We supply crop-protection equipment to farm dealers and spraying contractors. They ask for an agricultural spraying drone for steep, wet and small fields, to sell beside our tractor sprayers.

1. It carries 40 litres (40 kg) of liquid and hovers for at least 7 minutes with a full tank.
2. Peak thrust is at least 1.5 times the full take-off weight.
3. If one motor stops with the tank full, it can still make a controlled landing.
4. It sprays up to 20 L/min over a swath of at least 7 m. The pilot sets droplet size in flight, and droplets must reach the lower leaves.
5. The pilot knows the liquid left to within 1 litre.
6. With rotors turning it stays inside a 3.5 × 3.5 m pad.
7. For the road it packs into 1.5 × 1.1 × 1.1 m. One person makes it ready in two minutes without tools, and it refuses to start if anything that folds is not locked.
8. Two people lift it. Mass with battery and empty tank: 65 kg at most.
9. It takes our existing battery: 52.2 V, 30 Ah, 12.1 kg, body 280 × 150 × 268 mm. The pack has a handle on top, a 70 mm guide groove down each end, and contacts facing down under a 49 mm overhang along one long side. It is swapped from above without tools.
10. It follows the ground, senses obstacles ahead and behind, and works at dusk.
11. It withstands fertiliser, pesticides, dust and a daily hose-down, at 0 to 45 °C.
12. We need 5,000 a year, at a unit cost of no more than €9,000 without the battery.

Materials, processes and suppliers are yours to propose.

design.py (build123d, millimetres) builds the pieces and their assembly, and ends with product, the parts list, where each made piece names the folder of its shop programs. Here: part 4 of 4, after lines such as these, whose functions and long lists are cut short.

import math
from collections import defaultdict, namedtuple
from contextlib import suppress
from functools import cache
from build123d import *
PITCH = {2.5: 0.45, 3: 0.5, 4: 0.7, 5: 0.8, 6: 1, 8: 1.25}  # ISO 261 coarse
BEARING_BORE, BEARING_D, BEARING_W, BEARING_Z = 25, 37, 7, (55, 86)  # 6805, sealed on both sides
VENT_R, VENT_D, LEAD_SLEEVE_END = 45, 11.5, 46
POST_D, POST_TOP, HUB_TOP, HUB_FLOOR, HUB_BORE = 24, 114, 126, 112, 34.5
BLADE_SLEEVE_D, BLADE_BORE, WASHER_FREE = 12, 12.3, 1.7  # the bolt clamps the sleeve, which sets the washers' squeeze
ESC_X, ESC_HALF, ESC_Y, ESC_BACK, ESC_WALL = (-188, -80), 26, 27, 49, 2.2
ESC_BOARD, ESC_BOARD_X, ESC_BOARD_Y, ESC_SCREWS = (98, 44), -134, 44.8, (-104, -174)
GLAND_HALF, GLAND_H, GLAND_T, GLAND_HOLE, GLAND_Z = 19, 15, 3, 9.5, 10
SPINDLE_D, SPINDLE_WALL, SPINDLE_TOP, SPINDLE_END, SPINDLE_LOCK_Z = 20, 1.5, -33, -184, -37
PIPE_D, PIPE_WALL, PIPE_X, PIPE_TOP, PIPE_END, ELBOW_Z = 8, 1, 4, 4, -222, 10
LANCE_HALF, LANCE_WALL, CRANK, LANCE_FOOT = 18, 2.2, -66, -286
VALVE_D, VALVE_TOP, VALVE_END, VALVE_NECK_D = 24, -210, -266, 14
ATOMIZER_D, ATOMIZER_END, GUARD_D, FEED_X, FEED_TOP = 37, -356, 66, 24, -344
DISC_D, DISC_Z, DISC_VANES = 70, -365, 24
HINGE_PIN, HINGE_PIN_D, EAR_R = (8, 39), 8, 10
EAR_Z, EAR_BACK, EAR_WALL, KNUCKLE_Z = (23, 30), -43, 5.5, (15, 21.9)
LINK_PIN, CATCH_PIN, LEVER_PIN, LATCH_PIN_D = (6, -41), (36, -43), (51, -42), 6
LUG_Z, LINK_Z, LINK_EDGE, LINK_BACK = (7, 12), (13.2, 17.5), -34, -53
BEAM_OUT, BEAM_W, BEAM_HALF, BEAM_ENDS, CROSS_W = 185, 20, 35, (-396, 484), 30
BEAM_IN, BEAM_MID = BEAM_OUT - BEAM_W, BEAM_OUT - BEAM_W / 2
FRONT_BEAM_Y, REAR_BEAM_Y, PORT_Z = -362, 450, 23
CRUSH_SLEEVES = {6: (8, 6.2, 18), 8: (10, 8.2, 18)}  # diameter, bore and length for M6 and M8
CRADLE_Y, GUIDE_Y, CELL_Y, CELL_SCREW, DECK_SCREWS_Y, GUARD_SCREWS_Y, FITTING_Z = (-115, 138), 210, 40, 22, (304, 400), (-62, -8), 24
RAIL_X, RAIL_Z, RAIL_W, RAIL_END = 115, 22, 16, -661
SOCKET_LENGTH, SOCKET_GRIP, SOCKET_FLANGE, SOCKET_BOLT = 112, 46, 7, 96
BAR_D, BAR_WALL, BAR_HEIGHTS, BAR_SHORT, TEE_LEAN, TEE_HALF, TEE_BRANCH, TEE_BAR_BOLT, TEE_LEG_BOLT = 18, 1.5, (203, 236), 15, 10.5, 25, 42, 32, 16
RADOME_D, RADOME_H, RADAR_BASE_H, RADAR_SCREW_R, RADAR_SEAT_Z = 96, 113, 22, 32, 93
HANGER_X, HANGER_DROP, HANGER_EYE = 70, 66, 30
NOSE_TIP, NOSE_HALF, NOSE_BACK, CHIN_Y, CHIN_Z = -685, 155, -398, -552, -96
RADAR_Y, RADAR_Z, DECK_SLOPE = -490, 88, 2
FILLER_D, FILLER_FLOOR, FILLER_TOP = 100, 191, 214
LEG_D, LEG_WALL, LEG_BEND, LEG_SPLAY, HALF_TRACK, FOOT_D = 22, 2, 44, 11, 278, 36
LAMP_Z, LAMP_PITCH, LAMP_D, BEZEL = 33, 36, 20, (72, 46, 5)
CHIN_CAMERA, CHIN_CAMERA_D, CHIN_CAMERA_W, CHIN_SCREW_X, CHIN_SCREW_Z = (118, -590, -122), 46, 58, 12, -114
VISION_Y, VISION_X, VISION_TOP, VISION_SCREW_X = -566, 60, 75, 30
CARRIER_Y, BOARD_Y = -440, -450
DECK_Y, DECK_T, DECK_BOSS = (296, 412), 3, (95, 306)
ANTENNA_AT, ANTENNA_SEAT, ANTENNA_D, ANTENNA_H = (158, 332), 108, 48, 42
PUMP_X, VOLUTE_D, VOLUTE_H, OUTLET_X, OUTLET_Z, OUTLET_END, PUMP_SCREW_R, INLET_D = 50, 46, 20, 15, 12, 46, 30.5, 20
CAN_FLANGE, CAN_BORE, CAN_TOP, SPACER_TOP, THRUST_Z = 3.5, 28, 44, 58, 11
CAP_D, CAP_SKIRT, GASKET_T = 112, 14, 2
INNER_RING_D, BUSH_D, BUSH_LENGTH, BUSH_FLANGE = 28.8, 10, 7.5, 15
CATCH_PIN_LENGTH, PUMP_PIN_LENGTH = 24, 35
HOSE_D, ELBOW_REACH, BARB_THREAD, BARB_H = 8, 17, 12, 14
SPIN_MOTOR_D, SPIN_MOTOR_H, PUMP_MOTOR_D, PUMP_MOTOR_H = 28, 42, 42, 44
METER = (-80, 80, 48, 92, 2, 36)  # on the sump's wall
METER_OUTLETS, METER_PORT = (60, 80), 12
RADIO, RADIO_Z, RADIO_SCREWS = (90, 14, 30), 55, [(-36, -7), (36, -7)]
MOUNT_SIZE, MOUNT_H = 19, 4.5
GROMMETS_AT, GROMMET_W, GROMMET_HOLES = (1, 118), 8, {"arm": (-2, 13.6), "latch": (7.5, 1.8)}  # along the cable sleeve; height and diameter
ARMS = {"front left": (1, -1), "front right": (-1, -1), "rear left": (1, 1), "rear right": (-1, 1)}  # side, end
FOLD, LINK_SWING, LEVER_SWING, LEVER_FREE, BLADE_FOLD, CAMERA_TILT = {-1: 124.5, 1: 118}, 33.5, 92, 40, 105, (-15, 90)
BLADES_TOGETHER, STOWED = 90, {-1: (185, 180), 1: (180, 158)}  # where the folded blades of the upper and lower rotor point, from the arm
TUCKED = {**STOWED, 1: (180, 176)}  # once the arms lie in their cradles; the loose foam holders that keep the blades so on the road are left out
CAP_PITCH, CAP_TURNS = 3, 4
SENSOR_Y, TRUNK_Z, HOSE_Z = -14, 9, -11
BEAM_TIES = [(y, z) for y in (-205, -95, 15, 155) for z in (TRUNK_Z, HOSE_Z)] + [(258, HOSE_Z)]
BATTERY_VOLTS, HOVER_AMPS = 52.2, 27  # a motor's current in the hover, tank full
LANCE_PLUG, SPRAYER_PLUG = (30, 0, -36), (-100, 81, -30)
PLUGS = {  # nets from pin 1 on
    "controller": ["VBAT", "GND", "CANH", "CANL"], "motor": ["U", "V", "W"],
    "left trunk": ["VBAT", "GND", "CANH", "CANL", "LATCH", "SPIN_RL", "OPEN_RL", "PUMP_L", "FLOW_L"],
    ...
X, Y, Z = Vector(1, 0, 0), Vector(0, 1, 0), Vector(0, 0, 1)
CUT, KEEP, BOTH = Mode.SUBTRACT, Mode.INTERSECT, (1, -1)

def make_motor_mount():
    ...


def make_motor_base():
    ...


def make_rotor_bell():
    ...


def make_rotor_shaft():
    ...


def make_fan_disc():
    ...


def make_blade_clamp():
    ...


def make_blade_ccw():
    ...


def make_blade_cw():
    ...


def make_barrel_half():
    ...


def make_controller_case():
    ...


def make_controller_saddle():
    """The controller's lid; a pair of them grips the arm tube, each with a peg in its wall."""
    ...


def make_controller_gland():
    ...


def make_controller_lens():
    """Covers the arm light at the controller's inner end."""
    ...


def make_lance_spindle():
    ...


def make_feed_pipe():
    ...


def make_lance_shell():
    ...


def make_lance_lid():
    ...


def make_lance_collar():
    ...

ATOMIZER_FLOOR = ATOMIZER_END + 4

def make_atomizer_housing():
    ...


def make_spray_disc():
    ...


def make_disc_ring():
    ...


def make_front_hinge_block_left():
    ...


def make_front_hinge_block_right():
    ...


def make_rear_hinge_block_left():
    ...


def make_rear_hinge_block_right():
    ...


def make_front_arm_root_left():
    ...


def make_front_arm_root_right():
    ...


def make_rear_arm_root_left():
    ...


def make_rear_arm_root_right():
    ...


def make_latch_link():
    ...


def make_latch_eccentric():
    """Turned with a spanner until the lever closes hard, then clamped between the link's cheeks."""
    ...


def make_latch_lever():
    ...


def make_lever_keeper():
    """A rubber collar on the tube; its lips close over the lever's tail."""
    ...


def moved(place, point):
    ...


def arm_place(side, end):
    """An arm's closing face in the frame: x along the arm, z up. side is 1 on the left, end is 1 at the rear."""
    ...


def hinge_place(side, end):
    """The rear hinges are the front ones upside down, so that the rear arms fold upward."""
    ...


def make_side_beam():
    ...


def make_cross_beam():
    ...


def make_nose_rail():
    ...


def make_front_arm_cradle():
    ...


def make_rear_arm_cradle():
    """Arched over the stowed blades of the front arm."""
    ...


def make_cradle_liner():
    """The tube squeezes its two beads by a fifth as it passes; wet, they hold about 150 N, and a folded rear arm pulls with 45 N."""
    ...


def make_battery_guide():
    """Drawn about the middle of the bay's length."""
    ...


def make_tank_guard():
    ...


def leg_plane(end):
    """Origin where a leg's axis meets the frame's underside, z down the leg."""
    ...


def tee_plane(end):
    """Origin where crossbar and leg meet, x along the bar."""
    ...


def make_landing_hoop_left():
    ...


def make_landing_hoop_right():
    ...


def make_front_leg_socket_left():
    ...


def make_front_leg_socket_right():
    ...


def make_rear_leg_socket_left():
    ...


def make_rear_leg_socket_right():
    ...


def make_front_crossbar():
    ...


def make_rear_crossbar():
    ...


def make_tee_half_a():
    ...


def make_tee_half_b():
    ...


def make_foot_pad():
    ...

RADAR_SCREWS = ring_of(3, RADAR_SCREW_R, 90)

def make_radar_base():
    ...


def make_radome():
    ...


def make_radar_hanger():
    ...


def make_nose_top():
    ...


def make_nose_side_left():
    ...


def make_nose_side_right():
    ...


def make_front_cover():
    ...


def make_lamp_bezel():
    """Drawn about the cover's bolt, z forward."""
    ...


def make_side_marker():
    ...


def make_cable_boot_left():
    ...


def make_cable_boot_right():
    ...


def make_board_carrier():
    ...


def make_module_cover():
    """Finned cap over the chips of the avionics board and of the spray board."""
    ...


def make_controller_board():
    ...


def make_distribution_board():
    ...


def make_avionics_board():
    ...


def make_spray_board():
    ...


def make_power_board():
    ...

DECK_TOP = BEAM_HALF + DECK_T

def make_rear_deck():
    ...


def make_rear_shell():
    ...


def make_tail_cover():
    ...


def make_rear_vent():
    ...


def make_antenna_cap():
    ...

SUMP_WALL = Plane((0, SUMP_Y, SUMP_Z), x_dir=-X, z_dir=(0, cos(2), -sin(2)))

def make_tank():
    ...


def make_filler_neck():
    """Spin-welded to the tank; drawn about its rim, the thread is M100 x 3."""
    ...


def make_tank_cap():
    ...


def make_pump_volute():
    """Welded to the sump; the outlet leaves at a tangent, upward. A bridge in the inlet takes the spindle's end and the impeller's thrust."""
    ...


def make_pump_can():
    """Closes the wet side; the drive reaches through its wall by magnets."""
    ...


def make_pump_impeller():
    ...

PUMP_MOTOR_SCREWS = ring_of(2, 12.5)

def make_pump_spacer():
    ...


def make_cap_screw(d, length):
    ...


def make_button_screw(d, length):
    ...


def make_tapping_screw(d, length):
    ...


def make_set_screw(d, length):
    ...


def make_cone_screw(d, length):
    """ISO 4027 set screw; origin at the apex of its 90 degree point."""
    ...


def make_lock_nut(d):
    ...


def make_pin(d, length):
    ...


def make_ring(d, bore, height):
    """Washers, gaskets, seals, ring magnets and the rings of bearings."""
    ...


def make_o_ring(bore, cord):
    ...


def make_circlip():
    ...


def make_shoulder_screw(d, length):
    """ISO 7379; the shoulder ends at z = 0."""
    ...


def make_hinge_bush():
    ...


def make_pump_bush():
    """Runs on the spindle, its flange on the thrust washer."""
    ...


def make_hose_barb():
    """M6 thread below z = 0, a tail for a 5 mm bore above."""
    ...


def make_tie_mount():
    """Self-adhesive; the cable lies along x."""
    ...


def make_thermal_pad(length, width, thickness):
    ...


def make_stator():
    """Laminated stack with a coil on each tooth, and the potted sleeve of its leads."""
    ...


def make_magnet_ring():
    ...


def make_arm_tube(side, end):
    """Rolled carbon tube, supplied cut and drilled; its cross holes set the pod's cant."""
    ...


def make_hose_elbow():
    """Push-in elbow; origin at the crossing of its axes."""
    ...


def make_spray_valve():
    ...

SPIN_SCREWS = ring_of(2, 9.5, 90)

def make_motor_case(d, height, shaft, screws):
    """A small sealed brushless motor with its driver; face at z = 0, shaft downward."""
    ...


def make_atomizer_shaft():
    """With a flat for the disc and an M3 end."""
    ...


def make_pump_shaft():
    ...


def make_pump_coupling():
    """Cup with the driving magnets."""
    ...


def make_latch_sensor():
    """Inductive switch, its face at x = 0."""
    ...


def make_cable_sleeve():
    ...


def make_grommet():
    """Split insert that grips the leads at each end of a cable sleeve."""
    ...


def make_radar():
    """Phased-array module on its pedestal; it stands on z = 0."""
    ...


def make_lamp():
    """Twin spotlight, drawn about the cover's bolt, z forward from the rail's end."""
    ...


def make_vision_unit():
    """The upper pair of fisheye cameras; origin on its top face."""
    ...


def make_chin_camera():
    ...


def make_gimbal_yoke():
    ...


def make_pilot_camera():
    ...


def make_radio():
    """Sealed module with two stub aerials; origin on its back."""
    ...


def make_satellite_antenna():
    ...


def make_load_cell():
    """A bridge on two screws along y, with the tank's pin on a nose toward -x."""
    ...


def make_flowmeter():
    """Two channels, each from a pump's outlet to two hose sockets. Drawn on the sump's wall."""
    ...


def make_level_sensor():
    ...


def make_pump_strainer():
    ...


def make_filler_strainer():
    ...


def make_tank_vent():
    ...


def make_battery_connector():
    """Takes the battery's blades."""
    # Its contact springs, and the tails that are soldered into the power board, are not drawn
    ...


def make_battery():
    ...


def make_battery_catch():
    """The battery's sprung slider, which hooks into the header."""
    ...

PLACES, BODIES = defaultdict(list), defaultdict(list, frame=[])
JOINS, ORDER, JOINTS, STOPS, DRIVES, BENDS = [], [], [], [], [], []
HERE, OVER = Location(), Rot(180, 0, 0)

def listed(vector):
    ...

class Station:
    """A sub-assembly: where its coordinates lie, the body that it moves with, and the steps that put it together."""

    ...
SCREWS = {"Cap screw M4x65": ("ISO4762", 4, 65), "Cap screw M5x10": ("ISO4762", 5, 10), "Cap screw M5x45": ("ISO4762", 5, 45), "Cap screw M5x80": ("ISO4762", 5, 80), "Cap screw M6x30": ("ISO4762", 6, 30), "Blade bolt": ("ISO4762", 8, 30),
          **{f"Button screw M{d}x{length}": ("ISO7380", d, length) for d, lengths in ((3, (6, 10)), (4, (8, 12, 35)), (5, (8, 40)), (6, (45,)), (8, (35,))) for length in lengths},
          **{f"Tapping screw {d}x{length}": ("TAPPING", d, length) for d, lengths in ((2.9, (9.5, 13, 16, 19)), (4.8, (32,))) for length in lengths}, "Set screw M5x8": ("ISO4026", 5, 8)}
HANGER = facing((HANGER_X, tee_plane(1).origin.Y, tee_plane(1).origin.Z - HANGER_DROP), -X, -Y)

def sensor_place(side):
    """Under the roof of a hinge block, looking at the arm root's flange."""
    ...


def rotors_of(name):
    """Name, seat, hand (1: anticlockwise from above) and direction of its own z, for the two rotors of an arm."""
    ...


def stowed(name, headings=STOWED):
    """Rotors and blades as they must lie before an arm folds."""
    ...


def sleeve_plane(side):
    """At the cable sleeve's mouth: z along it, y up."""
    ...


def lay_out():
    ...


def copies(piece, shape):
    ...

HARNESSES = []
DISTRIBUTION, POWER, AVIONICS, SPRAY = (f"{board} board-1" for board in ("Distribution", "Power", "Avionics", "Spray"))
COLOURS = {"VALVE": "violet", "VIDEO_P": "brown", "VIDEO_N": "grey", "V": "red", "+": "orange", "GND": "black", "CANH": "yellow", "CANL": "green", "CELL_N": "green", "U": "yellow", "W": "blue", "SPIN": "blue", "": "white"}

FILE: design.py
class Harness:
    """One harness; places are given in the coordinates of the station last named."""

    def __init__(self, name, after, station):
        self.station, self.ends, self.holds, self.runs, self.wires, self.cables = station, {}, {}, [], [], []
        HARNESSES.append({"name": name.capitalize(), "after": after, "ends": self.ends, "holds": self.holds, "runs": self.runs, "wires": self.wires, "cables": self.cables})

    def socket(self, key, board, ref, **more):
        self.ends[key] = {"board": board, "ref": ref, **more}

    def end(self, key, on, by, at, out, row=None, **more):
        self.ends[key] = {"on": on, "by": by, "at": self.station.point(at), "out": self.station.way(out), **({"row": self.station.way(row)} if row else {}), **more}

    def hold(self, key, at, along, **how):
        self.holds[key] = {"at": self.station.point(at), "along": self.station.way(Vector(along).normalized()), **how}

    def beam_tie(self, side, y, z, d):
        """Ties a bundle of diameter d to a mount on the side beam."""
        self.hold(f"tie {y}", (side * (BEAM_IN - MOUNT_H - d / 2), y, z), Y, tie=f"Tie mount-{BEAM_TIES.index((y, z)) + 1 + len(BEAM_TIES) * (side < 0)}")
        return f"tie {y}"

    def grommets(self, side, hole):
        """Holds a lead at both ends of a cable sleeve."""
        line, keys = sleeve_plane(side), ("mouth", "outlet")
        for k, (key, along) in enumerate(zip(keys, GROMMETS_AT), 1):
            self.hold(key, line.from_local_coords((0, GROMMET_HOLES[hole][0], along)), line.z_dir, by=f"Grommet-{k + 2 * (side < 0)}")
        return keys

    def run(self, *via, **more):
        self.runs.append({"via": [self.station.point(step) if isinstance(step, tuple) else step for step in via], **more})

    def wire(self, nets, start, finish, size, amps=0.05, first=1, far_first=1):
        """Wires pin for pin, from the pins first and far_first on; supplies and returns carry the amps."""
        for k, net in enumerate(nets):
            colour = next(colour for start_of_name, colour in COLOURS.items() if net.startswith(start_of_name))
            loaded = colour in ("red", "orange", "black", "violet") or net in PLUGS["motor"] + PLUGS["lamp"]
            self.wires.append([net, f"{start}.{first + k}", f"{finish}.{far_first + k}", f"{size} {colour}", amps if loaded else 0.01])

    def hose(self, start, finish):
        self.cables.append({"kind": "grey soft PU hose, bore 5", "d": HOSE_D, "from": start, "to": finish})


def first_socket(side):
    return 10 if side > 0 else 20


def through_hinge(frame, name, z):
    """Points from the hinge block into the arm tube, z above its axis."""
    side, end = ARMS[name]
    arm = frame.at(arm_place(side, end))
    return [arm.point((x, -side * end * y, z)) for x, y in ((10, -6), (90, 10), (180, -10), (270, 10), (360, -10), (450, 10), (540, -8))]

def wire_arm(frame, pod, name, number):
    (side, end), rotors = ARMS[name], rotors_of(name)
    board, first = POWER if end > 0 else DISTRIBUTION, first_socket(side)
    arm = Harness(f"{name} arm", f"Controller saddle-{2 * number - 1}", frame)
    for k, key in enumerate(("upper plug", "lower plug", "signals"), 1):
        arm.socket(key, board, f"J{first + k}")
    if end < 0:
        arm.hold("fan", (side * 150, -517, -27), X)
        mouth, outlet = arm.grommets(side, "arm")
        way = [82, (side * 185, -507, -26), mouth, GROMMETS_AT[1] - GROMMETS_AT[0], outlet, 817, (side * 206, -326, -3), (side * 216, -294, -4), (side * 240, -294, -7)]
    else:
        arm.hold("fan", (side * 112, 350, -24), (side * 3, -3, 1))
        way = [910, (side * 145, 324, -4), (side * 175, 319, 3), (side * 215, 330, 2)]
    for key, length in (("upper plug", 62 if end > 0 else 68), ("lower plug", 66), ("signals", 80)):
        arm.run(key, length, "fan")
    arm.run("fan", *way, *through_hinge(frame, name, -7), "tip", cover="braid")

    arm.station = pod
    arm.hold("tip", (-42, 0, -8), X, on=f"Motor mount-{number}")
    arm.end("lance", f"Motor mount-{number}", "Micro-Fit 2x3", LANCE_PLUG, Y, Z, mates=f"{name.capitalize()} lance.plug", after=f"Hose elbow-{number}")
    arm.run("tip", 105, (-10, 6, -18), (14, 20, -22), (26, 25, -33), "lance")
    for k, (key, (rotor, turn, _, up)) in enumerate(zip(("upper", "lower"), rotors)):
        count, arm.station = 2 * number - 1 + k, pod.at(turn)
        arm.socket(key, f"Controller board-{count}", "J1", out=pod.way(X))
        arm.hold(f"{key} gland", (ESC_X[1] - GLAND_T / 2, ESC_Y + GLAND_H / 2, -GLAND_Z), X, by=f"Controller gland-{count}", after=f"@{rotor} controller")
        arm.run("tip", 140 + 5 * k, (-18, 12, -5 * up), (-4, 27, -5), (-20, 41, -7), f"{key} gland", 35, key)
        arm.wire(["VBAT", "GND"], f"{key} plug", key, "AWG10 silicone", HOVER_AMPS)
        arm.wire(["CANH", "CANL"], "signals", key, "AWG26 PTFE", first=1 + 2 * k, far_first=3)

        phases = Harness(f"{rotor} phases", f"Controller saddle-{count}", arm.station)
        phases.socket("board", f"Controller board-{count}", "J2", out=pod.way(X))
        phases.end("stator", f"Stator-{count}", "lead", (0, VENT_R, LEAD_SLEEVE_END), -Z, X)
        phases.hold("gland", (ESC_X[1] - GLAND_T / 2, ESC_Y + GLAND_H / 2, GLAND_Z), X, by=f"Controller gland-{count}", after=f"@{rotor} controller")
        phases.run("board", 35, "gland")
        phases.run("gland", 105, (-40, 40, 11), (-10, 44, 20), "stator", cover="braid")
        phases.wire(PLUGS["motor"], "board", "stator", "AWG12 silicone", HOVER_AMPS)
    nets = PLUGS[f"{name} arm"][4:9]
    arm.wire(nets[:3], "signals", "lance", "AWG22 PTFE", 2.3, 5)
    arm.wire(nets[3:], "signals", "lance", "AWG26 PTFE", 0.35, 8, 4)

    lance = Harness(f"{name} lance", f"Feed pipe-{number}", pod)
    lance.end("plug", f"Motor mount-{number}", "Micro-Fit 2x3", LANCE_PLUG, -Y, Z, mates=f"{name.capitalize()} arm.lance", after=f"Hose elbow-{number}", fitted_in_place=True)
    lance.end("disc", f"Atomizer motor-{number}", "lead", (CRANK, 0, ATOMIZER_FLOOR + SPIN_MOTOR_H), Z)
    lance.end("valve", f"Spray valve-{number}", "lead", (PIPE_X - 7.5, 0, VALVE_TOP), Z, Y)
    for key, z in (("top", SPINDLE_TOP + 2), ("fork", SPINDLE_END - 8)):
        lance.hold(key, (PIPE_X - PIPE_D / 2 - 1.6, 0, z), Z, by="tape", on=f"Feed pipe-{number}")
    lance.run("plug", 80, (26, -25, -32), (14, -20, -19), (0, -8, -19), "top", 161, "fork", 176, (-18, 8, -210), (-50, -9, -234), (-44, 9, -257), (-68, 0, -275), "disc", cover="twisted")
    lance.run("fork", 19, "valve")
    lance.wire(nets[:3], "plug", "disc", "AWG22 PTFE", 2.3)
    lance.wire(nets[3:], "plug", "valve", "AWG26 PTFE", 0.35, 4)

    latch = Harness(f"{name} latch", f"Controller saddle-{2 * number - 1}", frame.at(hinge_place(side, end) * sensor_place(side)))
    latch.end("sensor", f"Latch sensor-{2 * (side < 0) + (end > 0) + 1}", "lead", (-20, 0, 2.5), -X, Y)
    latch.socket("board", board, f"J{first + 4}", keyed="coloured housing", fitted_in_place=end < 0)
    latch.station = frame
    if end > 0:
        way = [155, (side * 195, 327, -8), (side * 170, 328, -5), (side * 152, 345, 0), (side * 141, 370, 6)]
    else:
        mouth, outlet = latch.grommets(side, "latch")
        way = [67, (side * 209, -312, 12), outlet, GROMMETS_AT[1] - GROMMETS_AT[0], mouth, 138, (side * 180, -492, -24), (side * 130, -480, -55)]
    latch.run("sensor", *way, "board", cover="twisted")
    latch.wire(PLUGS["latch"], "sensor", "board", "AWG26 PTFE")


def plumb_arm(frame, pod, name, number):
    side, end = ARMS[name]
    feed = Harness(f"{name} hose", "@sprayer", frame.at(SUMP_WALL.location))
    feed.end("meter", "Flowmeter-1", "fitting", (-side * (METER[1] + METER_PORT), METER_OUTLETS[end < 0], OUTLET_Z), X * -side)
    feed.station = pod
    feed.end("elbow", f"Hose elbow-{number}", "fitting", (PIPE_X - ELBOW_REACH, 0, ELBOW_Z), -X)
    feed.station = frame
    ties = [feed.beam_tie(side, y, HOSE_Z, HOSE_D) for y in ((155, 258) if end > 0 else (15, -95, -205))]
    if end < 0:
        feed.run("meter", 205, (side * 135, 84, -125), (side * 154, 65, -60), ties[0], 110, ties[1], 110, ties[2], 921, (side * 149, -240, -8), (side * 175, -268, -2), (side * 215, -282, 10), *through_hinge(frame, name, 9), "elbow")
    else:
        feed.run("meter", 225, (side * 135, 90, -150), (side * 156, 105, -70), ties[0], 103, ties[1], 931, (side * 154, 292, -10), (side * 175, 313, -8), (side * 222, 320, 4), *through_hinge(frame, name, 9), "elbow")
    feed.hose("meter", "elbow")

    drop = Harness(f"{name} disc hose", f"Hose elbow-{number}", pod)
    drop.end("valve", f"Spray valve-{number}", "fitting", (PIPE_X, 0, VALVE_END), -Z)
    drop.end("barb", f"Hose barb-{number}", "fitting", (CRANK + FEED_X, 0, FEED_TOP + BARB_H), Z)
    drop.run("valve", 87, "barb")
    drop.hose("valve", "barb")


def wire_trunk(frame, side, hand):
    """From the power board along a side beam to the nose; the load cell's lead, and on the right the sprayer's, run with it."""
    first, nets = first_socket(side), PLUGS[f"{hand} trunk"]
    trunk = Harness(f"{hand} trunk", "@power deck", frame)
    trunk.socket("nose", DISTRIBUTION, f"J{first}", out=frame.way(Y))
    trunk.hold("fan", (side * 149, 288, TRUNK_Z), (-side, 3, 0))
    for key, ref in (("plus", 7), ("minus", 8)):
        trunk.socket(key, POWER, f"J{first + ref}", by="ring M5", out=frame.way(-Y))
    for key, ref in (("signals", 0), ("bridge", 5)):
        trunk.socket(key, POWER, f"J{first + ref}")
    for key, length in (("plus", 63), ("minus", 56), ("signals", 70), ("bridge", 65)):
        trunk.run(key, length, "fan")
    ties = [trunk.beam_tie(side, y, TRUNK_Z, 13) for y in (155, 15, -95, -205)]
    trunk.run("fan", 135, ties[0], 140, ties[1], 110, ties[2], 110, ties[3], 280, (side * 135, -285, 8), (side * 97, -345, 1), (side * 93, -380, -2), (side * 75, -425, -19), "nose", cover="braid")
    trunk.end("cell", f"Load cell-{1 + (side < 0)}", "lead", (side * (BEAM_MID - 13), CELL_Y + 14, BEAM_HALF + 6), Y)
    trunk.run(ties[0], 115, (side * 154, 110, 26), "cell", cover="twisted")
    trunk.wire(nets[:1], "plus", "nose", "AWG8 silicone", 2 * HOVER_AMPS)
    trunk.wire(nets[1:2], "minus", "nose", "AWG8 silicone", 2 * HOVER_AMPS, far_first=2)
    trunk.wire(nets[2:], "signals", "nose", "AWG26 PTFE", far_first=3)
    trunk.wire(PLUGS["cell"], "bridge", "cell", "AWG26 PTFE")
    return trunk


def wire_sprayer(frame, trunk):
    """The tank comes out with its pumps, behind one plug."""
    nets = PLUGS["sprayer"]
    trunk.socket("pumps", POWER, "J3")
    trunk.end("sprayer", "Tank-1", "Micro-Fit 2x6", SPRAYER_PLUG, -X, Z, mates="Sprayer.plug", after="@sprayer")
    trunk.run("pumps", 85, "fan")
    trunk.run("tie 155", 115, (-148, 105, -10), "sprayer")
    leads = Harness("sprayer", "@sprayer", frame)
    leads.end("plug", "Tank-1", "Micro-Fit 2x6", SPRAYER_PLUG, X, Z, mates="Right trunk.sprayer")
    leads.station = frame.at(SUMP_WALL.location)
    leads.hold("fan", (0, METER[3] - 14, METER[5] + 2.6), Y, by="tape", on="Flowmeter-1")
    leads.hold("wall", (25, 160, 2.6), (1, 1, 0), by="tape", on="Tank-1")
    leads.run("plug", 80, "wall", 105, "fan", cover="braid")
    for key, copy, at, out, way in (("left pump", "Pump motor-1", (-PUMP_X, PUMP_MOTOR_D / 2, SPACER_TOP + 12), Y, [90]), ("right pump", "Pump motor-2", (PUMP_X, PUMP_MOTOR_D / 2, SPACER_TOP + 12), Y, [90]),
                                    ("meter", "Flowmeter-1", (0, METER[2], 16), -Y, [70, (0, 36, 30)]), ("level", "Level sensor-1", (0, 0, 11), Z, [100, (0, 25, 38)])):
        leads.end(key, copy, "lead", at, out, X)
        leads.run("fan", *way, key, cover="twisted")
    for first, key in ((1, "left pump"), (4, "right pump")):
        trunk.wire(nets[first - 1:first + 2], "pumps", "sprayer", "AWG22 PTFE", 3.6, first, first)
        leads.wire(nets[first - 1:first + 2], "plug", key, "AWG22 PTFE", 3.6, first)
    trunk.wire(nets[6:], "pumps", "sprayer", "AWG26 PTFE", 0.1, 7, 7)
    leads.wire(nets[6:10], "plug", "meter", "AWG26 PTFE", 0.1, 7)
    leads.wire(nets[6:8], "plug", "level", "AWG26 PTFE", 0.01, 7)
    leads.wire(nets[10:], "plug", "level", "AWG26 PTFE", 0.01, 11, 3)


def lead(station, copy, after, at, out, board, ref, plug, amps, *via, cover="twisted"):
    """A bought unit's own lead, to its socket on a board."""
    cable = Harness(copy.replace("-", " "), after, station)
    cable.end("unit", copy, "lead", at, out)
    cable.socket("board", board, ref, keyed="coloured housing")
    cable.run("unit", *via, "board", cover=cover)
    cable.wire([net for net in PLUGS[plug] if net], "unit", "board", "AWG26 PTFE", amps)
    return cable


def wire_nose(frame):
    for ref, board, plug, size, amps in (("J1", AVIONICS, "avionics", "AWG22 PTFE", 2), ("J2", SPRAY, "spray", "AWG26 PTFE", 0.1)):
        link = Harness(f"{plug} link", "@board stack", frame)
        link.socket("hub", DISTRIBUTION, ref)
        link.socket("module", board, "J1")
        link.run("hub", 55, "module")
        link.wire(PLUGS[plug], "hub", "module", size, amps)
    radio = lead(frame, "Radio-1", "@board stack", (30, CARRIER_Y + RADIO[1], RADIO_Z + 8), Y, AVIONICS, "J4", "video", 0.5, 85, (50, -412, 72), "edge", 95, (97, -462, 62), (92, -478, 35))
    cell = lead(frame, "Load cell-3", "@board stack", (0, FRONT_BEAM_Y - 8, BEAM_HALF + 7), -Y, SPRAY, "J2", "cell", 0.01, 135, "edge", 100, (-97, -462, 62), (-85, -478, 33))
    for side, cable in ((1, radio), (-1, cell)):
        cable.hold("edge", (side * 88, CARRIER_Y - 1, 75.4), Y, by="tape", on="Board carrier-1")
    lead(frame, "Radar-2", "@nose top", (0, RADAR_Y, RADAR_SEAT_Z + 2.5), -Z, AVIONICS, "J2", "sensor", 0.85, 115, (10, -490, 55), (38, -482, 29))
    lead(frame, "Vision unit-1", "@nose top", (45, VISION_Y + 8, VISION_TOP - 6), Y, AVIONICS, "J3", "sensor", 0.2, 120, (55, -510, 45))
    for copy, x, ref, plug, amps, way in (("Chin camera-2", -CHIN_CAMERA[0], "J5", "sensor", 0.1, [290, (-70, -525, -95), (0, -520, -50), (42, -495, 5)]), ("Gimbal yoke-1", 0, "J6", "video", 0.35, [215, (25, -522, -80), (58, -500, -10)]),
                                          ("Chin camera-1", CHIN_CAMERA[0], "J7", "sensor", 0.1, [205, (95, -522, -90), (80, -500, -15)])):
        lead(frame, copy, "@nose top", (x, CHIN_Y, CHIN_SCREW_Z), Y, AVIONICS, ref, plug, amps, *way)
    for number, side in enumerate(BOTH, 1):
        lamp = lead(frame, f"Lamp-{number}", "@nose top", (side * (RAIL_X - 20), RAIL_END, LAMP_Z), Y, DISTRIBUTION, f"J{first_socket(side) + 5}", "lamp", 0.5, 150, (side * 85, -625, -5), "rail", 155, (side * 85, -535, -10), (side * 72, -495, -52))
        lamp.hold("rail", (side * (RAIL_X - RAIL_W / 2 - 1), -565, RAIL_Z), Y, tie=f"Nose rail-{number}")


def wire_tail(frame):
    for number, side in enumerate(BOTH, 1):
        aerial = lead(frame, f"Satellite antenna-{number}", "@front cover", (side * ANTENNA_AT[0], ANTENNA_AT[1], ANTENNA_SEAT), -Z, POWER, f"J{first_socket(side) + 6}", "sensor", 0.1,
                      150, (side * 150, 338, 58), "deck", 80, (side * 105, 430, 28), (side * 105, 424, 6))
        aerial.hold("deck", (side * 110, DECK_Y[1] - 8, DECK_TOP + 1.2), Y, by="tape", on="Rear deck-1")
    floor, bar, leg = Station(HERE, "frame", ORDER), tee_plane(1).origin, leg_plane(1)
    radar = lead(floor, "Radar-1", "@power deck", moved(HANGER, Z * 2.5), X, POWER, "J2", "sensor", 0.85,
                 150, (HANGER_X + 60, bar.Y, bar.Z - HANGER_DROP + 4), "bar", 75, (bar.X - 32, bar.Y - 26, bar.Z + 8), "leg", 143, "socket", 190, frame.point((160, 432, -85)), "beam", 65, cover="braid")
    radar.hold("bar", (bar.X - 62, bar.Y - BAR_D / 2 - 1.7, bar.Z), X, tie="Rear crossbar-1")
    radar.hold("beam", frame.point((118, REAR_BEAM_Y - CROSS_W / 2 - 1.7, -24)), frame.way(Z), by="tape", on="Cross beam-2")
    for key, down in (("leg", 270), ("socket", SOCKET_LENGTH + 15)):
        radar.hold(key, leg.from_local_coords((0, LEG_D / 2 + 1.7, down)), leg.z_dir, tie="Landing hoop left-1")


def wire_up(frame, pods):
    wire_trunk(frame, 1, "left")
    wire_sprayer(frame, wire_trunk(frame, -1, "right"))
    for number, (name, pod) in enumerate(pods.items(), 1):
        wire_arm(frame, pod, name, number)
        plumb_arm(frame, pod, name, number)
    wire_nose(frame)
    wire_tail(frame)
    return HARNESSES


# ---------------------------------------------------------------- the product

def thread(male, d, pitch, start, run):
    return {"male": male, "d": d, "pitch": pitch, "from": listed(Vector(start)), "to": listed(Vector(start) + run)}


def tapped(d, mouths, run):
    return [thread(False, d, PITCH[d], mouth, run) for mouth in mouths]


LIFT_MOTOR = "frameless outrunner motor 10033, 48 rpm/V, 52 V 4 kW"
ATOMIZER_MOTOR = "sealed brushless motor 2842 with driver, 52 V 120 W"
PUMP_MOTOR = "sealed brushless motor 4244 with driver, 52 V 190 W"
PILOT_CAMERA = "pilot camera on a direct-drive tilt gimbal motor, 12 V 4 W"
FLIGHT_BATTERY = "lithium battery pack 14S 52.2 V 30 Ah with protection, thermistor, fuse, switch and sprung catch"
CHIN_THREADS = tapped(3, [(s * CHIN_SCREW_X, CHIN_Y, CHIN_SCREW_Z) for s in BOTH], Y * -7.5)

PIECES = {
    "Side beam": {"folder": "side_beam", "material": "aluminium 6061-T6", "finish": "black anodised"},
    "Cross beam": {"folder": "cross_beam", "material": "aluminium 6061-T6", "finish": "black anodised"},
    "Nose rail": {"folder": "nose_rail", "material": "aluminium 6061-T6", "finish": "black anodised"},
    "Front hinge block left": {"folder": "front_hinge_block_left", "material": "aluminium A380", "finish": "black paint"},
    "Front hinge block right": {"folder": "front_hinge_block_right", "material": "aluminium A380", "finish": "black paint"},
    "Rear hinge block left": {"folder": "rear_hinge_block_left", "material": "aluminium A380", "finish": "black paint"},
    "Rear hinge block right": {"folder": "rear_hinge_block_right", "material": "aluminium A380", "finish": "black paint"},
    "Front arm cradle": {"folder": "front_arm_cradle", "material": "PA6-GF30", "finish": "black plastic"},
    "Rear arm cradle": {"folder": "rear_arm_cradle", "material": "PA6-GF30", "finish": "black plastic"},
    "Cradle liner": {"folder": "cradle_liner", "material": "rubber EPDM", "finish": "black rubber"},
    "Battery guide": {"folder": "battery_guide", "material": "PA6-GF30", "finish": "black plastic"},
    "Tank guard": {"folder": "tank_guard", "material": "PA6-GF30", "finish": "#2a2c2f plastic"},
    "Rear deck": {"folder": "rear_deck", "material": "aluminium A380", "finish": "black paint"},
    "Landing hoop left": {"folder": "landing_hoop_left", "material": "aluminium 6061-T6", "finish": "black paint"},
    "Landing hoop right": {"folder": "landing_hoop_right", "material": "aluminium 6061-T6", "finish": "black paint"},
    "Front leg socket left": {"folder": "front_leg_socket_left", "material": "aluminium A380", "finish": "black paint"},
    "Front leg socket right": {"folder": "front_leg_socket_right", "material": "aluminium A380", "finish": "black paint"},
    "Rear leg socket left": {"folder": "rear_leg_socket_left", "material": "aluminium A380", "finish": "black paint"},
    "Rear leg socket right": {"folder": "rear_leg_socket_right", "material": "aluminium A380", "finish": "black paint"},
    "Front crossbar": {"folder": "front_crossbar", "material": "aluminium 6061-T6", "finish": "black anodised"},
    "Rear crossbar": {"folder": "rear_crossbar", "material": "aluminium 6061-T6", "finish": "black anodised"},
    "Tee half A": {"folder": "tee_half_a", "material": "PA6-GF30", "finish": "black plastic"},
    "Tee half B": {"folder": "tee_half_b", "material": "PA6-GF30", "finish": "black plastic"},
    "Foot pad": {"folder": "foot_pad", "material": "rubber EPDM", "finish": "black rubber"},
    "Front arm root left": {"folder": "front_arm_root_left", "material": "aluminium A380", "finish": "black paint"},
    "Front arm root right": {"folder": "front_arm_root_right", "material": "aluminium A380", "finish": "black paint"},
    "Rear arm root left": {"folder": "rear_arm_root_left", "material": "aluminium A380", "finish": "black paint"},
    "Rear arm root right": {"folder": "rear_arm_root_right", "material": "aluminium A380", "finish": "black paint"},
    "Latch link": {"folder": "latch_link", "material": "aluminium A380", "finish": "black paint"},
    "Latch lever": {"folder": "latch_lever", "material": "alloy steel 42CrMo4", "finish": "blackened steel"},
    "Latch eccentric": {"folder": "latch_eccentric", "material": "stainless steel 303", "finish": "stainless steel"},
    "Lever keeper": {"folder": "lever_keeper", "material": "rubber EPDM", "finish": "black rubber"},
    "Motor mount": {"folder": "motor_mount", "material": "aluminium A380", "finish": "aluminium"},
    "Motor base": {"folder": "motor_base", "material": "aluminium A380", "finish": "black paint"},
    "Rotor shaft": {"folder": "rotor_shaft", "material": "stainless steel 303", "finish": "stainless steel"},
    "Rotor bell": {"folder": "rotor_bell", "material": "aluminium 6061-T6", "finish": "black anodised"},
    "Fan disc": {"folder": "fan_disc", "material": "PA6-GF30", "finish": "#2a2c2f plastic"},
    "Blade clamp": {"folder": "blade_clamp", "material": "aluminium 6061-T6", "finish": "black anodised"},
    "Blade CCW": {"folder": "blade_ccw", "material": "PA6-CF30", "finish": "black plastic"},
    "Blade CW": {"folder": "blade_cw", "material": "PA6-CF30", "finish": "black plastic"},
    "Barrel half": {"folder": "barrel_half", "material": "ASA", "finish": "#1c1d1f plastic"},
    "Controller case": {"folder": "controller_case", "material": "aluminium A380", "finish": "#2a2c2f paint"},
    "Controller saddle": {"folder": "controller_saddle", "material": "PA6-GF30", "finish": "#2a2c2f plastic"},
    "Controller gland": {"folder": "controller_gland", "material": "rubber EPDM", "finish": "black rubber"},
    "Controller lens": {"folder": "controller_lens", "material": "PC", "finish": "#55595e plastic"},
    "Controller board": {"folder": "controller_board", "material": "FR4"},
    "Lance spindle": {"folder": "lance_spindle", "material": "stainless steel 304", "finish": "stainless steel"},
    "Feed pipe": {"folder": "feed_pipe", "material": "stainless steel 316", "finish": "stainless steel"},
    "Lance shell": {"folder": "lance_shell", "material": "PA6-GF30", "finish": "black plastic"},
    "Lance lid": {"folder": "lance_lid", "material": "PA6-GF30", "finish": "black plastic"},
    "Lance collar": {"folder": "lance_collar", "material": "PA6-GF30", "finish": "black plastic"},
    "Atomizer housing": {"folder": "atomizer_housing", "material": "PA6-GF30", "finish": "black plastic"},
    "Spray disc": {"folder": "spray_disc", "material": "acetal (POM)", "finish": "black plastic"},
    "Disc ring": {"folder": "disc_ring", "material": "acetal (POM)", "finish": "black plastic"},
    "Nose top": {"folder": "nose_top", "material": "ASA", "finish": "#9a9da1 plastic"},
    "Nose side left": {"folder": "nose_side_left", "material": "ASA", "finish": "#9a9da1 plastic"},
    "Nose side right": {"folder": "nose_side_right", "material": "ASA", "finish": "#9a9da1 plastic"},
    "Front cover": {"folder": "front_cover", "material": "ASA", "finish": "#9a9da1 plastic"},
    "Lamp bezel": {"folder": "lamp_bezel", "material": "ASA", "finish": "#55595e plastic"},
    "Side marker": {"folder": "side_marker", "material": "ASA", "finish": "#55595e plastic"},
    "Cable boot left": {"folder": "cable_boot_left", "material": "ASA", "finish": "#2a2c2f plastic"},
    "Cable boot right": {"folder": "cable_boot_right", "material": "ASA", "finish": "#2a2c2f plastic"},
    "Radar base": {"folder": "radar_base", "material": "aluminium A380", "finish": "#3a3d41 paint"},
    "Radome": {"folder": "radome", "material": "ASA", "finish": "#9a9da1 plastic"},
    "Radar hanger": {"folder": "radar_hanger", "material": "PA6-GF30", "finish": "black plastic"},
    "Rear shell": {"folder": "rear_shell", "material": "ASA", "finish": "#b4b8bc plastic"},
    "Rear vent": {"folder": "rear_vent", "material": "ASA", "finish": "#2a2c2f plastic"},
    "Tail cover": {"folder": "tail_cover", "material": "ASA", "finish": "#9a9da1 plastic"},
    "Antenna cap": {"folder": "antenna_cap", "material": "ASA", "finish": "#9a9da1 plastic"},
    "Board carrier": {"folder": "board_carrier", "material": "aluminium A380", "finish": "aluminium"},
    "Module cover": {"folder": "module_cover", "material": "aluminium A380", "finish": "black paint"},
    "Distribution board": {"folder": "distribution_board", "material": "FR4"},
    "Avionics board": {"folder": "avionics_board", "material": "FR4"},
    "Spray board": {"folder": "spray_board", "material": "FR4"},
    "Power board": {"folder": "power_board", "material": "FR4"},
    "Tank": {"folder": "tank", "material": "HDPE", "finish": "white plastic"},
    "Filler neck": {"folder": "filler_neck", "material": "HDPE", "finish": "white plastic", "threads": [thread(True, FILLER_D, CAP_PITCH, (0, 0, 0), -Z * CAP_SKIRT)]},
    "Tank cap": {"folder": "tank_cap", "material": "PP", "finish": "black plastic", "threads": [thread(False, FILLER_D, CAP_PITCH, (0, 0, 0), -Z * CAP_SKIRT)]},
    "Pump volute": {"folder": "pump_volute", "material": "HDPE", "finish": "#9a9da1 plastic"},
    "Pump can": {"folder": "pump_can", "material": "PP", "finish": "#9a9da1 plastic"},
    "Pump impeller": {"folder": "pump_impeller", "material": "PP", "finish": "white plastic"},
    "Pump spacer": {"folder": "pump_spacer", "material": "PA6-GF30", "finish": "black plastic"},
    "Front left arm tube": {"bought": "carbon fibre tube 45 x 41 x 594, drilled left", "material": "carbon fibre", "finish": "#1e1f21 plastic", "grams": 250},
    "Front right arm tube": {"bought": "carbon fibre tube 45 x 41 x 594, drilled right", "material": "carbon fibre", "finish": "#1e1f21 plastic", "grams": 250},
    "Rear left arm tube": {"bought": "carbon fibre tube 45 x 41 x 619, drilled left", "material": "carbon fibre", "finish": "#1e1f21 plastic", "grams": 260},
    "Rear right arm tube": {"bought": "carbon fibre tube 45 x 41 x 619, drilled right", "material": "carbon fibre", "finish": "#1e1f21 plastic", "grams": 260},
    "Stator": {"bought": LIFT_MOTOR, "material": "electrical steel", "finish": "copper", "grams": 760},
    "Magnet ring": {"bought": LIFT_MOTOR, "material": "steel", "finish": "blackened steel", "grams": 365},
    "Bearing outer ring": {"bought": "BEARING 6805"},
    "Bearing inner ring": {"bought": "BEARING 6805"},
    "Circlip": {"bought": "shaft circlip DIN 471 25 x 1.2, groove 23.9 x 1.3", "material": "spring steel", "finish": "blackened steel", "grams": 1.8},
    "Blade sleeve": {"bought": "stainless spacer sleeve 12 x 8.2 x 12", "material": "stainless steel 304", "finish": "stainless steel", "grams": 5.7},
    "Blade washer": {"bought": "friction washer 11.6 x 28 x 1.7, EPDM 50 Shore, PTFE-faced", "material": "rubber EPDM", "finish": "black rubber", "grams": 1.1},
    "Hinge pin": {"bought": "shoulder screw 8 x 60, M6, ISO 7379, 12.9", "material": "alloy steel 12.9", "finish": "blackened steel", "grams": 31, "threads": [thread(True, 6, PITCH[6], (0, 0, 0), Z * -11)]},
    "Hinge bush": {"bought": "flanged composite bush 8 x 10 x 7.5, flange 15", "material": "steel, lined with bronze and PTFE", "finish": "zinc steel", "grams": 2.2},
    "Latch pin": {"bought": "shoulder screw 6 x 35, M5, ISO 7379, 12.9", "material": "alloy steel 12.9", "finish": "blackened steel", "grams": 11.5, "threads": [thread(True, 5, PITCH[5], (0, 0, 0), Z * -9.5)]},
    "Catch pin": {"bought": "hardened dowel pin 6 m6 x 24, stainless, ISO 8734", "material": "stainless steel 420, hardened", "finish": "stainless steel", "grams": 5.2},
    "Controller pad": {"bought": "thermal pad 30 x 42 x 2, 5 W/mK", "material": "silicone", "finish": "grey rubber", "grams": 7},
    "Hose elbow": {"bought": "push-in elbow union, 8 mm tube, 10 bar", "material": "acetal (POM)", "finish": "black plastic", "grams": 8},
    "Cone screw": {"bought": "cone-point set screw M4 x 6, ISO 4027, stainless", "material": "stainless steel 304", "finish": "stainless steel", "grams": 0.4, "threads": [thread(True, 4, PITCH[4], Z * 6.2, Z * -5)]},
    "Hose barb": {"bought": "hose barb fitting M6, hose 5 mm, straight, stainless", "material": "stainless steel 316", "finish": "stainless steel", "grams": 4.5, "threads": [thread(True, 6, PITCH[6], (0, 0, 0), Z * -BARB_THREAD)]},
    "Spray valve": {"bought": "solenoid shut-off valve 12 V 4 W, 8 mm push-in, EPDM seals", "material": "PP", "finish": "black plastic", "grams": 70},
    "Atomizer motor": {"bought": ATOMIZER_MOTOR, "material": "aluminium", "finish": "black paint", "grams": 100, "threads": tapped(3, [(x, y, 0) for x, y in SPIN_SCREWS], Z * 7)},
    "Atomizer shaft": {"bought": ATOMIZER_MOTOR, "material": "stainless steel 316", "finish": "stainless steel", "grams": 5, "threads": [thread(True, 3, PITCH[3], Z * (DISC_Z - ATOMIZER_FLOOR + 0.5), Z * -5.5)]},
    "Atomizer seal": {"bought": "rotary shaft seal 4 x 10 x 4, FKM", "material": "rubber FKM", "finish": "black rubber", "grams": 0.5},
    "Pump motor": {"bought": PUMP_MOTOR, "material": "aluminium", "finish": "black paint", "grams": 230, "threads": tapped(3, [(x, y, 0) for x, y in PUMP_MOTOR_SCREWS], Z * 7)},
    "Pump shaft": {"bought": PUMP_MOTOR, "material": "stainless steel 304", "finish": "stainless steel", "grams": 8},
    "Pump coupling": {"bought": "magnetic coupling, outer rotor 43 x 27, 0.3 N m", "material": "steel", "finish": "zinc steel", "grams": 80},
    "Impeller magnet": {"bought": "ferrite ring magnet 26 x 10 x 14, 6 poles, PP-encased", "material": "ferrite", "finish": "dark grey plastic", "grams": 30},
    "Pump spindle": {"bought": "ceramic pump spindle 4 x 35", "material": "ceramic", "finish": "white plastic", "grams": 1.7},
    "Pump bush": {"bought": "flanged carbon bush 4 x 7.1 x 23.5, flange 9", "material": "graphite", "finish": "dark grey plastic", "grams": 1.1},
    "Thrust washer": {"bought": "ceramic thrust washer 4.2 x 9 x 1", "material": "ceramic", "finish": "white plastic", "grams": 0.2},
    "Pump O-ring": {"bought": "ORING 48x1.5", "material": "rubber FKM"},
    "Flowmeter": {"bought": "two-channel electromagnetic flowmeter 12 V 1 W, 12 L/min a channel, push-in collets 12 and 8 mm", "material": "PP", "finish": "black plastic", "grams": 260},
    "Level sensor": {"bought": "capacitive level sensor 12 V 0.1 W, weld-on", "material": "HDPE", "finish": "black plastic", "grams": 12},
    "Pump strainer": {"bought": "thimble strainer 19 x 45, 50 mesh, barbed spigot", "material": "PP", "finish": "white plastic", "grams": 2},
    "Filler strainer": {"bought": "filler strainer basket 88 x 90", "material": "PP", "finish": "white plastic", "grams": 35},
    "Cap gasket": {"bought": "flat gasket 100 x 93 x 2.3, EPDM", "material": "rubber EPDM", "finish": "black rubber", "grams": 3},
    "Tank vent": {"bought": "push-in breather valve 8 mm, 24 L/min", "material": "rubber EPDM", "finish": "grey rubber", "grams": 2},
    "Load cell": {"bought": "load cell 50 kg, 5 V bridge", "material": "aluminium", "finish": "aluminium", "grams": 35},
    "Crush sleeve M6": {"bought": "steel spacer sleeve 8 x 6.2 x 18", "material": "steel", "finish": "zinc steel", "grams": 2.8},
    "Crush sleeve M8": {"bought": "steel spacer sleeve 10 x 8.2 x 18", "material": "steel", "finish": "zinc steel", "grams": 3.6},
    "Tie mount": {"bought": "self-adhesive cable tie mount 19 x 19", "material": "PA6", "finish": "black plastic", "grams": 0.7},
    "Latch sensor": {"bought": "two-wire inductive switch 20 x 8 x 5, 2.5 mm on any metal, normally closed, 3.3 V 0.01 W", "material": "PBT-GF30", "finish": "black plastic", "grams": 3},
    "Cable sleeve": {"bought": "corrugated conduit 28 mm", "material": "PA6", "finish": "black plastic", "grams": 16},
    "Grommet": {"bought": "split sealing grommet 22 x 8, two holes, EPDM", "material": "rubber EPDM", "finish": "black rubber", "grams": 2},
    "Radar": {"bought": "phased-array radar 24 GHz, 12 V 10 W", "material": "aluminium", "finish": "dark grey paint", "grams": 330, "threads": tapped(4, [(x, y, 0) for x, y in RADAR_SCREWS], Z * 10)},
    "Lamp": {"bought": "twin LED spotlight 12 V 6 W", "material": "aluminium", "finish": "chrome", "grams": 55},
    "Vision unit": {"bought": "binocular fisheye camera 12 V 2 W", "material": "aluminium", "finish": "black plastic", "grams": 50},
    "Chin camera": {"bought": "fisheye camera 12 V 1 W", "material": "ABS", "finish": "#7c8085 plastic", "grams": 75, "threads": CHIN_THREADS},
    "Gimbal yoke": {"bought": PILOT_CAMERA, "material": "ABS", "finish": "black plastic", "grams": 70, "threads": CHIN_THREADS},
    "Pilot camera": {"bought": PILOT_CAMERA, "material": "ABS", "finish": "black plastic", "grams": 60},
    "Radio": {"bought": "radio link 2.4 and 5.8 GHz with two aerials, 12 V 6 W", "material": "aluminium", "finish": "black paint", "grams": 80},
    "Satellite antenna": {"bought": "RTK satellite antenna with receiver, 12 V 1 W", "material": "ceramic", "finish": "dark grey plastic", "grams": 45},
    "Battery connector": {"bought": "battery blade header 300 A, 6 signal pins", "material": "PA6-GF30", "finish": "black plastic", "grams": 120},
    "Battery": {"bought": FLIGHT_BATTERY, "material": "PC-ABS", "finish": "#2a2c2f plastic", "grams": 12080},
    "Battery catch": {"bought": FLIGHT_BATTERY, "material": "PA6-GF30", "finish": "black plastic", "grams": 20},
    "Lock nut M3": {"bought": "ISO10511 M3"},
    "Lock nut M4": {"bought": "ISO10511 M4"},
    "Lock nut M5": {"bought": "ISO7040 M5"},
    "Lock nut M6": {"bought": "ISO7040 M6"},
    **{name: {"bought": f"{kind} {'' if kind == 'TAPPING' else 'M'}{d}x{length}", "finish": "blackened steel", **({"material": "stainless steel 304"} if d < 5 else {})} for name, (kind, d, length) in SCREWS.items()},
}


def show():
    running = {drive["joint"]: 1440 for drive in DRIVES if drive["joint"] != "camera"}
    parked, tucked = ({joint: value + running.get(joint, 0) for name in ARMS for joint, value in stowed(name, headings).items()} for headings in (STOWED, TUCKED))
    return [{"move": {**running, "camera": 60}, "light": True, "seconds": 2.5, "steady": True},
            {"move": {**parked, "camera": 0}, "seconds": 1},
            {"move": {f"{name} lever": LEVER_FREE for name in ARMS}, "seconds": 0.4},
            {"move": {f"{name} link": LINK_SWING for name in ARMS}, "seconds": 0.3},
            *({"move": {f"{name} arm": FOLD[end] for name in ARMS if ARMS[name][1] == end}, "seconds": 1.1} for end in (-1, 1)),
            {"move": tucked, "seconds": 0.3}]


if __name__ == "__main__":
    frame, pods = lay_out()
    sump = frame.at(SUMP_WALL.location)
    assembly = Compound(children=[
        *copies("Side beam", make_side_beam()),  # Side beam
        *copies("Cross beam", make_cross_beam()),  # Cross beam
        *copies("Nose rail", make_nose_rail()),  # Nose rail
        *copies("Front hinge block left", make_front_hinge_block_left()),  # Front hinge block left
        *copies("Front hinge block right", make_front_hinge_block_right()),  # Front hinge block right
        *copies("Rear hinge block left", make_rear_hinge_block_left()),  # Rear hinge block left
        *copies("Rear hinge block right", make_rear_hinge_block_right()),  # Rear hinge block right
        *copies("Front arm cradle", make_front_arm_cradle()),  # Front arm cradle
        *copies("Rear arm cradle", make_rear_arm_cradle()),  # Rear arm cradle
        *copies("Cradle liner", make_cradle_liner()),  # Cradle liner
        *copies("Battery guide", make_battery_guide()),  # Battery guide
        *copies("Tank guard", make_tank_guard()),  # Tank guard
        *copies("Rear deck", make_rear_deck()),  # Rear deck
        *copies("Landing hoop left", make_landing_hoop_left()),  # Landing hoop left
        *copies("Landing hoop right", make_landing_hoop_right()),  # Landing hoop right
        *copies("Front leg socket left", make_front_leg_socket_left()),  # Front leg socket left
        *copies("Front leg socket right", make_front_leg_socket_right()),  # Front leg socket right
        *copies("Rear leg socket left", make_rear_leg_socket_left()),  # Rear leg socket left
        *copies("Rear leg socket right", make_rear_leg_socket_right()),  # Rear leg socket right
        *copies("Front crossbar", make_front_crossbar()),  # Front crossbar
        *copies("Rear crossbar", make_rear_crossbar()),  # Rear crossbar
        *copies("Tee half A", make_tee_half_a()),  # Tee half A
        *copies("Tee half B", make_tee_half_b()),  # Tee half B
        *copies("Foot pad", make_foot_pad()),  # Foot pad
        *copies("Front arm root left", make_front_arm_root_left()),  # Front arm root left
        *copies("Front arm root right", make_front_arm_root_right()),  # Front arm root right
        *copies("Rear arm root left", make_rear_arm_root_left()),  # Rear arm root left
        *copies("Rear arm root right", make_rear_arm_root_right()),  # Rear arm root right
        *copies("Latch link", make_latch_link()),  # Latch link
        *copies("Latch lever", make_latch_lever()),  # Latch lever
        *copies("Latch eccentric", make_latch_eccentric()),  # Latch eccentric
        *copies("Lever keeper", make_lever_keeper()),  # Lever keeper
        *copies("Motor mount", make_motor_mount()),  # Motor mount
        *copies("Motor base", make_motor_base()),  # Motor base
        *copies("Rotor shaft", make_rotor_shaft()),  # Rotor shaft
        *copies("Rotor bell", make_rotor_bell()),  # Rotor bell
        *copies("Fan disc", make_fan_disc()),  # Fan disc
        *copies("Blade clamp", make_blade_clamp()),  # Blade clamp
        *copies("Blade CCW", make_blade_ccw()),  # Blade CCW
        *copies("Blade CW", make_blade_cw()),  # Blade CW
        *copies("Barrel half", make_barrel_half()),  # Barrel half
        *copies("Controller case", make_controller_case()),  # Controller case
        *copies("Controller saddle", make_controller_saddle()),  # Controller saddle
        *copies("Controller gland", make_controller_gland()),  # Controller gland
        *copies("Controller lens", make_controller_lens()),  # Controller lens
        *copies("Controller board", make_controller_board()),  # Controller board
        *copies("Lance spindle", make_lance_spindle()),  # Lance spindle
        *copies("Feed pipe", make_feed_pipe()),  # Feed pipe
        *copies("Lance shell", make_lance_shell()),  # Lance shell
        *copies("Lance lid", make_lance_lid()),  # Lance lid
        *copies("Lance collar", make_lance_collar()),  # Lance collar
        *copies("Atomizer housing", make_atomizer_housing()),  # Atomizer housing
        *copies("Spray disc", make_spray_disc()),  # Spray disc
        *copies("Disc ring", make_disc_ring()),  # Disc ring
        *copies("Nose top", make_nose_top()),  # Nose top
        *copies("Nose side left", make_nose_side_left()),  # Nose side left
        *copies("Nose side right", make_nose_side_right()),  # Nose side right
        *copies("Front cover", make_front_cover()),  # Front cover
        *copies("Lamp bezel", make_lamp_bezel()),  # Lamp bezel
        *copies("Side marker", make_side_marker()),  # Side marker
        *copies("Cable boot left", make_cable_boot_left()),  # Cable boot left
        *copies("Cable boot right", make_cable_boot_right()),  # Cable boot right
        *copies("Radar base", make_radar_base()),  # Radar base
        *copies("Radome", make_radome()),  # Radome
        *copies("Radar hanger", make_radar_hanger()),  # Radar hanger
        *copies("Rear shell", make_rear_shell()),  # Rear shell
        *copies("Rear vent", make_rear_vent()),  # Rear vent
        *copies("Tail cover", make_tail_cover()),  # Tail cover
        *copies("Antenna cap", make_antenna_cap()),  # Antenna cap
        *copies("Board carrier", make_board_carrier()),  # Board carrier
        *copies("Module cover", make_module_cover()),  # Module cover
        *copies("Distribution board", make_distribution_board()),  # Distribution board
        *copies("Avionics board", make_avionics_board()),  # Avionics board
        *copies("Spray board", make_spray_board()),  # Spray board
        *copies("Power board", make_power_board()),  # Power board
        *copies("Tank", make_tank()),  # Tank
        *copies("Filler neck", make_filler_neck()),  # Filler neck
        *copies("Tank cap", make_tank_cap()),  # Tank cap

        *copies("Pump volute", make_pump_volute()),  # Pump volute
        *copies("Pump can", make_pump_can()),  # Pump can
        *copies("Pump impeller", make_pump_impeller()),  # Pump impeller
        *copies("Pump spacer", make_pump_spacer()),  # Pump spacer
        *copies("Front left arm tube", make_arm_tube(1, -1)),  # Front left arm tube
        *copies("Front right arm tube", make_arm_tube(-1, -1)),  # Front right arm tube
        *copies("Rear left arm tube", make_arm_tube(1, 1)),  # Rear left arm tube
        *copies("Rear right arm tube", make_arm_tube(-1, 1)),  # Rear right arm tube
        *copies("Stator", make_stator()),  # Stator
        *copies("Magnet ring", make_magnet_ring()),  # Magnet ring
        *copies("Bearing outer ring", make_ring(BEARING_D, INNER_RING_D + 0.04, BEARING_W)),  # Bearing outer ring
        *copies("Bearing inner ring", make_ring(INNER_RING_D, BEARING_BORE, BEARING_W)),  # Bearing inner ring
        *copies("Circlip", make_circlip()),  # Circlip
        *copies("Blade sleeve", make_ring(BLADE_SLEEVE_D, 8.2, HUB_TOP - POST_TOP)),  # Blade sleeve
        *copies("Blade washer", make_ring(POST_D + 4, BLADE_SLEEVE_D - 0.4, WASHER_FREE)),  # Blade washer
        *copies("Hinge pin", make_shoulder_screw(HINGE_PIN_D, 2 * EAR_Z[1])),  # Hinge pin
        *copies("Hinge bush", make_hinge_bush()),  # Hinge bush
        *copies("Latch pin", make_shoulder_screw(LATCH_PIN_D, 2 * LINK_Z[1])),  # Latch pin
        *copies("Catch pin", make_pin(LATCH_PIN_D, CATCH_PIN_LENGTH)),  # Catch pin
        *copies("Controller pad", make_thermal_pad(30, 42, ESC_BACK - ESC_WALL - ESC_BOARD_Y)),  # Controller pad
        *copies("Hose elbow", make_hose_elbow()),  # Hose elbow
        *copies("Cone screw", make_cone_screw(4, 6)),  # Cone screw
        *copies("Hose barb", make_hose_barb()),  # Hose barb
        *copies("Spray valve", make_spray_valve()),  # Spray valve
        *copies("Atomizer motor", make_motor_case(SPIN_MOTOR_D, SPIN_MOTOR_H, 4, SPIN_SCREWS)),  # Atomizer motor
        *copies("Atomizer shaft", make_atomizer_shaft()),  # Atomizer shaft
        *copies("Atomizer seal", make_ring(10, 4, 4)),  # Atomizer seal
        *copies("Pump motor", make_motor_case(PUMP_MOTOR_D, PUMP_MOTOR_H, 5, PUMP_MOTOR_SCREWS)),  # Pump motor
        *copies("Pump shaft", make_pump_shaft()),  # Pump shaft
        *copies("Pump coupling", make_pump_coupling()),  # Pump coupling
        *copies("Impeller magnet", make_ring(26, 9.96, 14)),  # Impeller magnet
        *copies("Pump spindle", make_pin(4, PUMP_PIN_LENGTH)),  # Pump spindle
        *copies("Pump bush", make_pump_bush()),  # Pump bush
        *copies("Thrust washer", make_ring(9, 4.2, 1)),  # Thrust washer
        *copies("Pump O-ring", make_o_ring(48, 1.5)),  # Pump O-ring
        *copies("Flowmeter", make_flowmeter()),  # Flowmeter
        *copies("Level sensor", make_level_sensor()),  # Level sensor
        *copies("Pump strainer", make_pump_strainer()),  # Pump strainer
        *copies("Filler strainer", make_filler_strainer()),  # Filler strainer
        *copies("Cap gasket", make_ring(FILLER_D + 0.04, FILLER_D - 7, GASKET_T + 0.3)),  # Cap gasket
        *copies("Tank vent", make_tank_vent()),  # Tank vent
        *copies("Load cell", make_load_cell()),  # Load cell
        *copies("Crush sleeve M6", make_ring(*CRUSH_SLEEVES[6])),  # Crush sleeve M6
        *copies("Crush sleeve M8", make_ring(*CRUSH_SLEEVES[8])),  # Crush sleeve M8
        *copies("Tie mount", make_tie_mount()),  # Tie mount
        *copies("Latch sensor", make_latch_sensor()),  # Latch sensor
        *copies("Cable sleeve", make_cable_sleeve()),  # Cable sleeve
        *copies("Grommet", make_grommet()),  # Grommet
        *copies("Radar", make_radar()),  # Radar
        *copies("Lamp", make_lamp()),  # Lamp
        *copies("Vision unit", make_vision_unit()),  # Vision unit
        *copies("Chin camera", make_chin_camera()),  # Chin camera
        *copies("Gimbal yoke", make_gimbal_yoke()),  # Gimbal yoke
        *copies("Pilot camera", make_pilot_camera()),  # Pilot camera
        *copies("Radio", make_radio()),  # Radio
        *copies("Satellite antenna", make_satellite_antenna()),  # Satellite antenna
        *copies("Battery connector", make_battery_connector()),  # Battery connector
        *copies("Battery", make_battery()),  # Battery
        *copies("Battery catch", make_battery_catch()),  # Battery catch
        *copies("Lock nut M3", make_lock_nut(3)),  # Lock nut M3
        *copies("Lock nut M4", make_lock_nut(4)),  # Lock nut M4
        *copies("Lock nut M5", make_lock_nut(5)),  # Lock nut M5
        *copies("Lock nut M6", make_lock_nut(6)),  # Lock nut M6
        *copies("Cap screw M4x65", make_cap_screw(4, 65)),  # Cap screw M4x65
        *copies("Cap screw M5x10", make_cap_screw(5, 10)),  # Cap screw M5x10
        *copies("Cap screw M5x45", make_cap_screw(5, 45)),  # Cap screw M5x45
        *copies("Cap screw M5x80", make_cap_screw(5, 80)),  # Cap screw M5x80
        *copies("Cap screw M6x30", make_cap_screw(6, 30)),  # Cap screw M6x30
        *copies("Blade bolt", make_cap_screw(8, 30)),  # Blade bolt
        *copies("Button screw M3x6", make_button_screw(3, 6)),  # Button screw M3x6
        *copies("Button screw M3x10", make_button_screw(3, 10)),  # Button screw M3x10
        *copies("Button screw M4x8", make_button_screw(4, 8)),  # Button screw M4x8
        *copies("Button screw M4x12", make_button_screw(4, 12)),  # Button screw M4x12
        *copies("Button screw M4x35", make_button_screw(4, 35)),  # Button screw M4x35
        *copies("Button screw M5x8", make_button_screw(5, 8)),  # Button screw M5x8
        *copies("Button screw M5x40", make_button_screw(5, 40)),  # Button screw M5x40
        *copies("Button screw M6x45", make_button_screw(6, 45)),  # Button screw M6x45
        *copies("Button screw M8x35", make_button_screw(8, 35)),  # Button screw M8x35
        *copies("Tapping screw 2.9x9.5", make_tapping_screw(2.9, 9.5)),  # Tapping screw 2.9x9.5
        *copies("Tapping screw 2.9x13", make_tapping_screw(2.9, 13)),  # Tapping screw 2.9x13
        *copies("Tapping screw 2.9x16", make_tapping_screw(2.9, 16)),  # Tapping screw 2.9x16
        *copies("Tapping screw 2.9x19", make_tapping_screw(2.9, 19)),  # Tapping screw 2.9x19
        *copies("Tapping screw 4.8x32", make_tapping_screw(4.8, 32)),  # Tapping screw 4.8x32
        *copies("Set screw M5x8", make_set_screw(5, 8)),  # Set screw M5x8
    ])

    product = {
        "name": "Crop-spraying drone",
        "yearly": 5000,
        "pieces": PIECES,
        "bodies": BODIES,
        "joins": JOINS,
        "joints": JOINTS,
        "stops": STOPS,
        "bends": BENDS,
        "drives": DRIVES,
        "tools": [{"on": "Tank-1", "at": frame.point((0, -100, 0)), "payload_kg": 40}],
        "balances": True,
        "carries": [{"on": ["Tank-1"], "newtons": 400}],
        # Rails. VBAT: battery, 52.2 V, 216 A in the hover, 300 A in a climb, 570 A for a second at peak torque, through the power board and two trunks.
        # VAUX: VBAT behind a 7 A fuse on each of power board and distribution board; VPUMP: behind 10 A on the power board.
        # +12V: a 5 A converter on each of those two boards. +3V3: a regulator on each board that has chips.
        # Lift motors: a controller board each, on the arm's harness and its phase leads; they run without sensors or brakes.
        # With a full tank they hover at 1,490 rpm and 8.3 N m; peak torque gives 2,000 rpm and 1.8 times the weight.
        # Disc motors (VAUX, SPIN) and valves (+12V, low-side switches): arm and lance harnesses. Pumps (VPUMP, PUMP), flowmeter and
        # level sensor: sprayer harness and right trunk. Load cells: HX711 on power and spray board. Latch sensors: LATCH, to the avionics board.
        # Radars, cameras, gimbal, radio and satellite antennas: +12V and CAN on their own leads. Lamps: +12V, switched by LAMPS.
        # Stop: the remote's command halts the controllers over CAN, and the battery's own switch cuts all rails.
        "harnesses": wire_up(frame, pods),
        "order": ORDER,
        "show": show(),
        "spec": {
            "grams": 53200,
            "volts": BATTERY_VOLTS,
            "watts": round(8 * HOVER_AMPS * BATTERY_VOLTS),
            "run_hours": 0.12,
            "loads": [{"on": f"Motor mount-{k + 1}", "newtons": 410, "way": [0, 0, 1]} for k in range(len(ARMS))],  # a pair of rotors at peak torque
            "flows": [{"of": "water", "bar": 3.3, "in": sump.point((side * PUMP_X, 0, -8)), "out": sump.point((side * METER[1], METER_OUTLETS[0], OUTLET_Z)), "bore": 4} for side in BOTH],
        },
    }
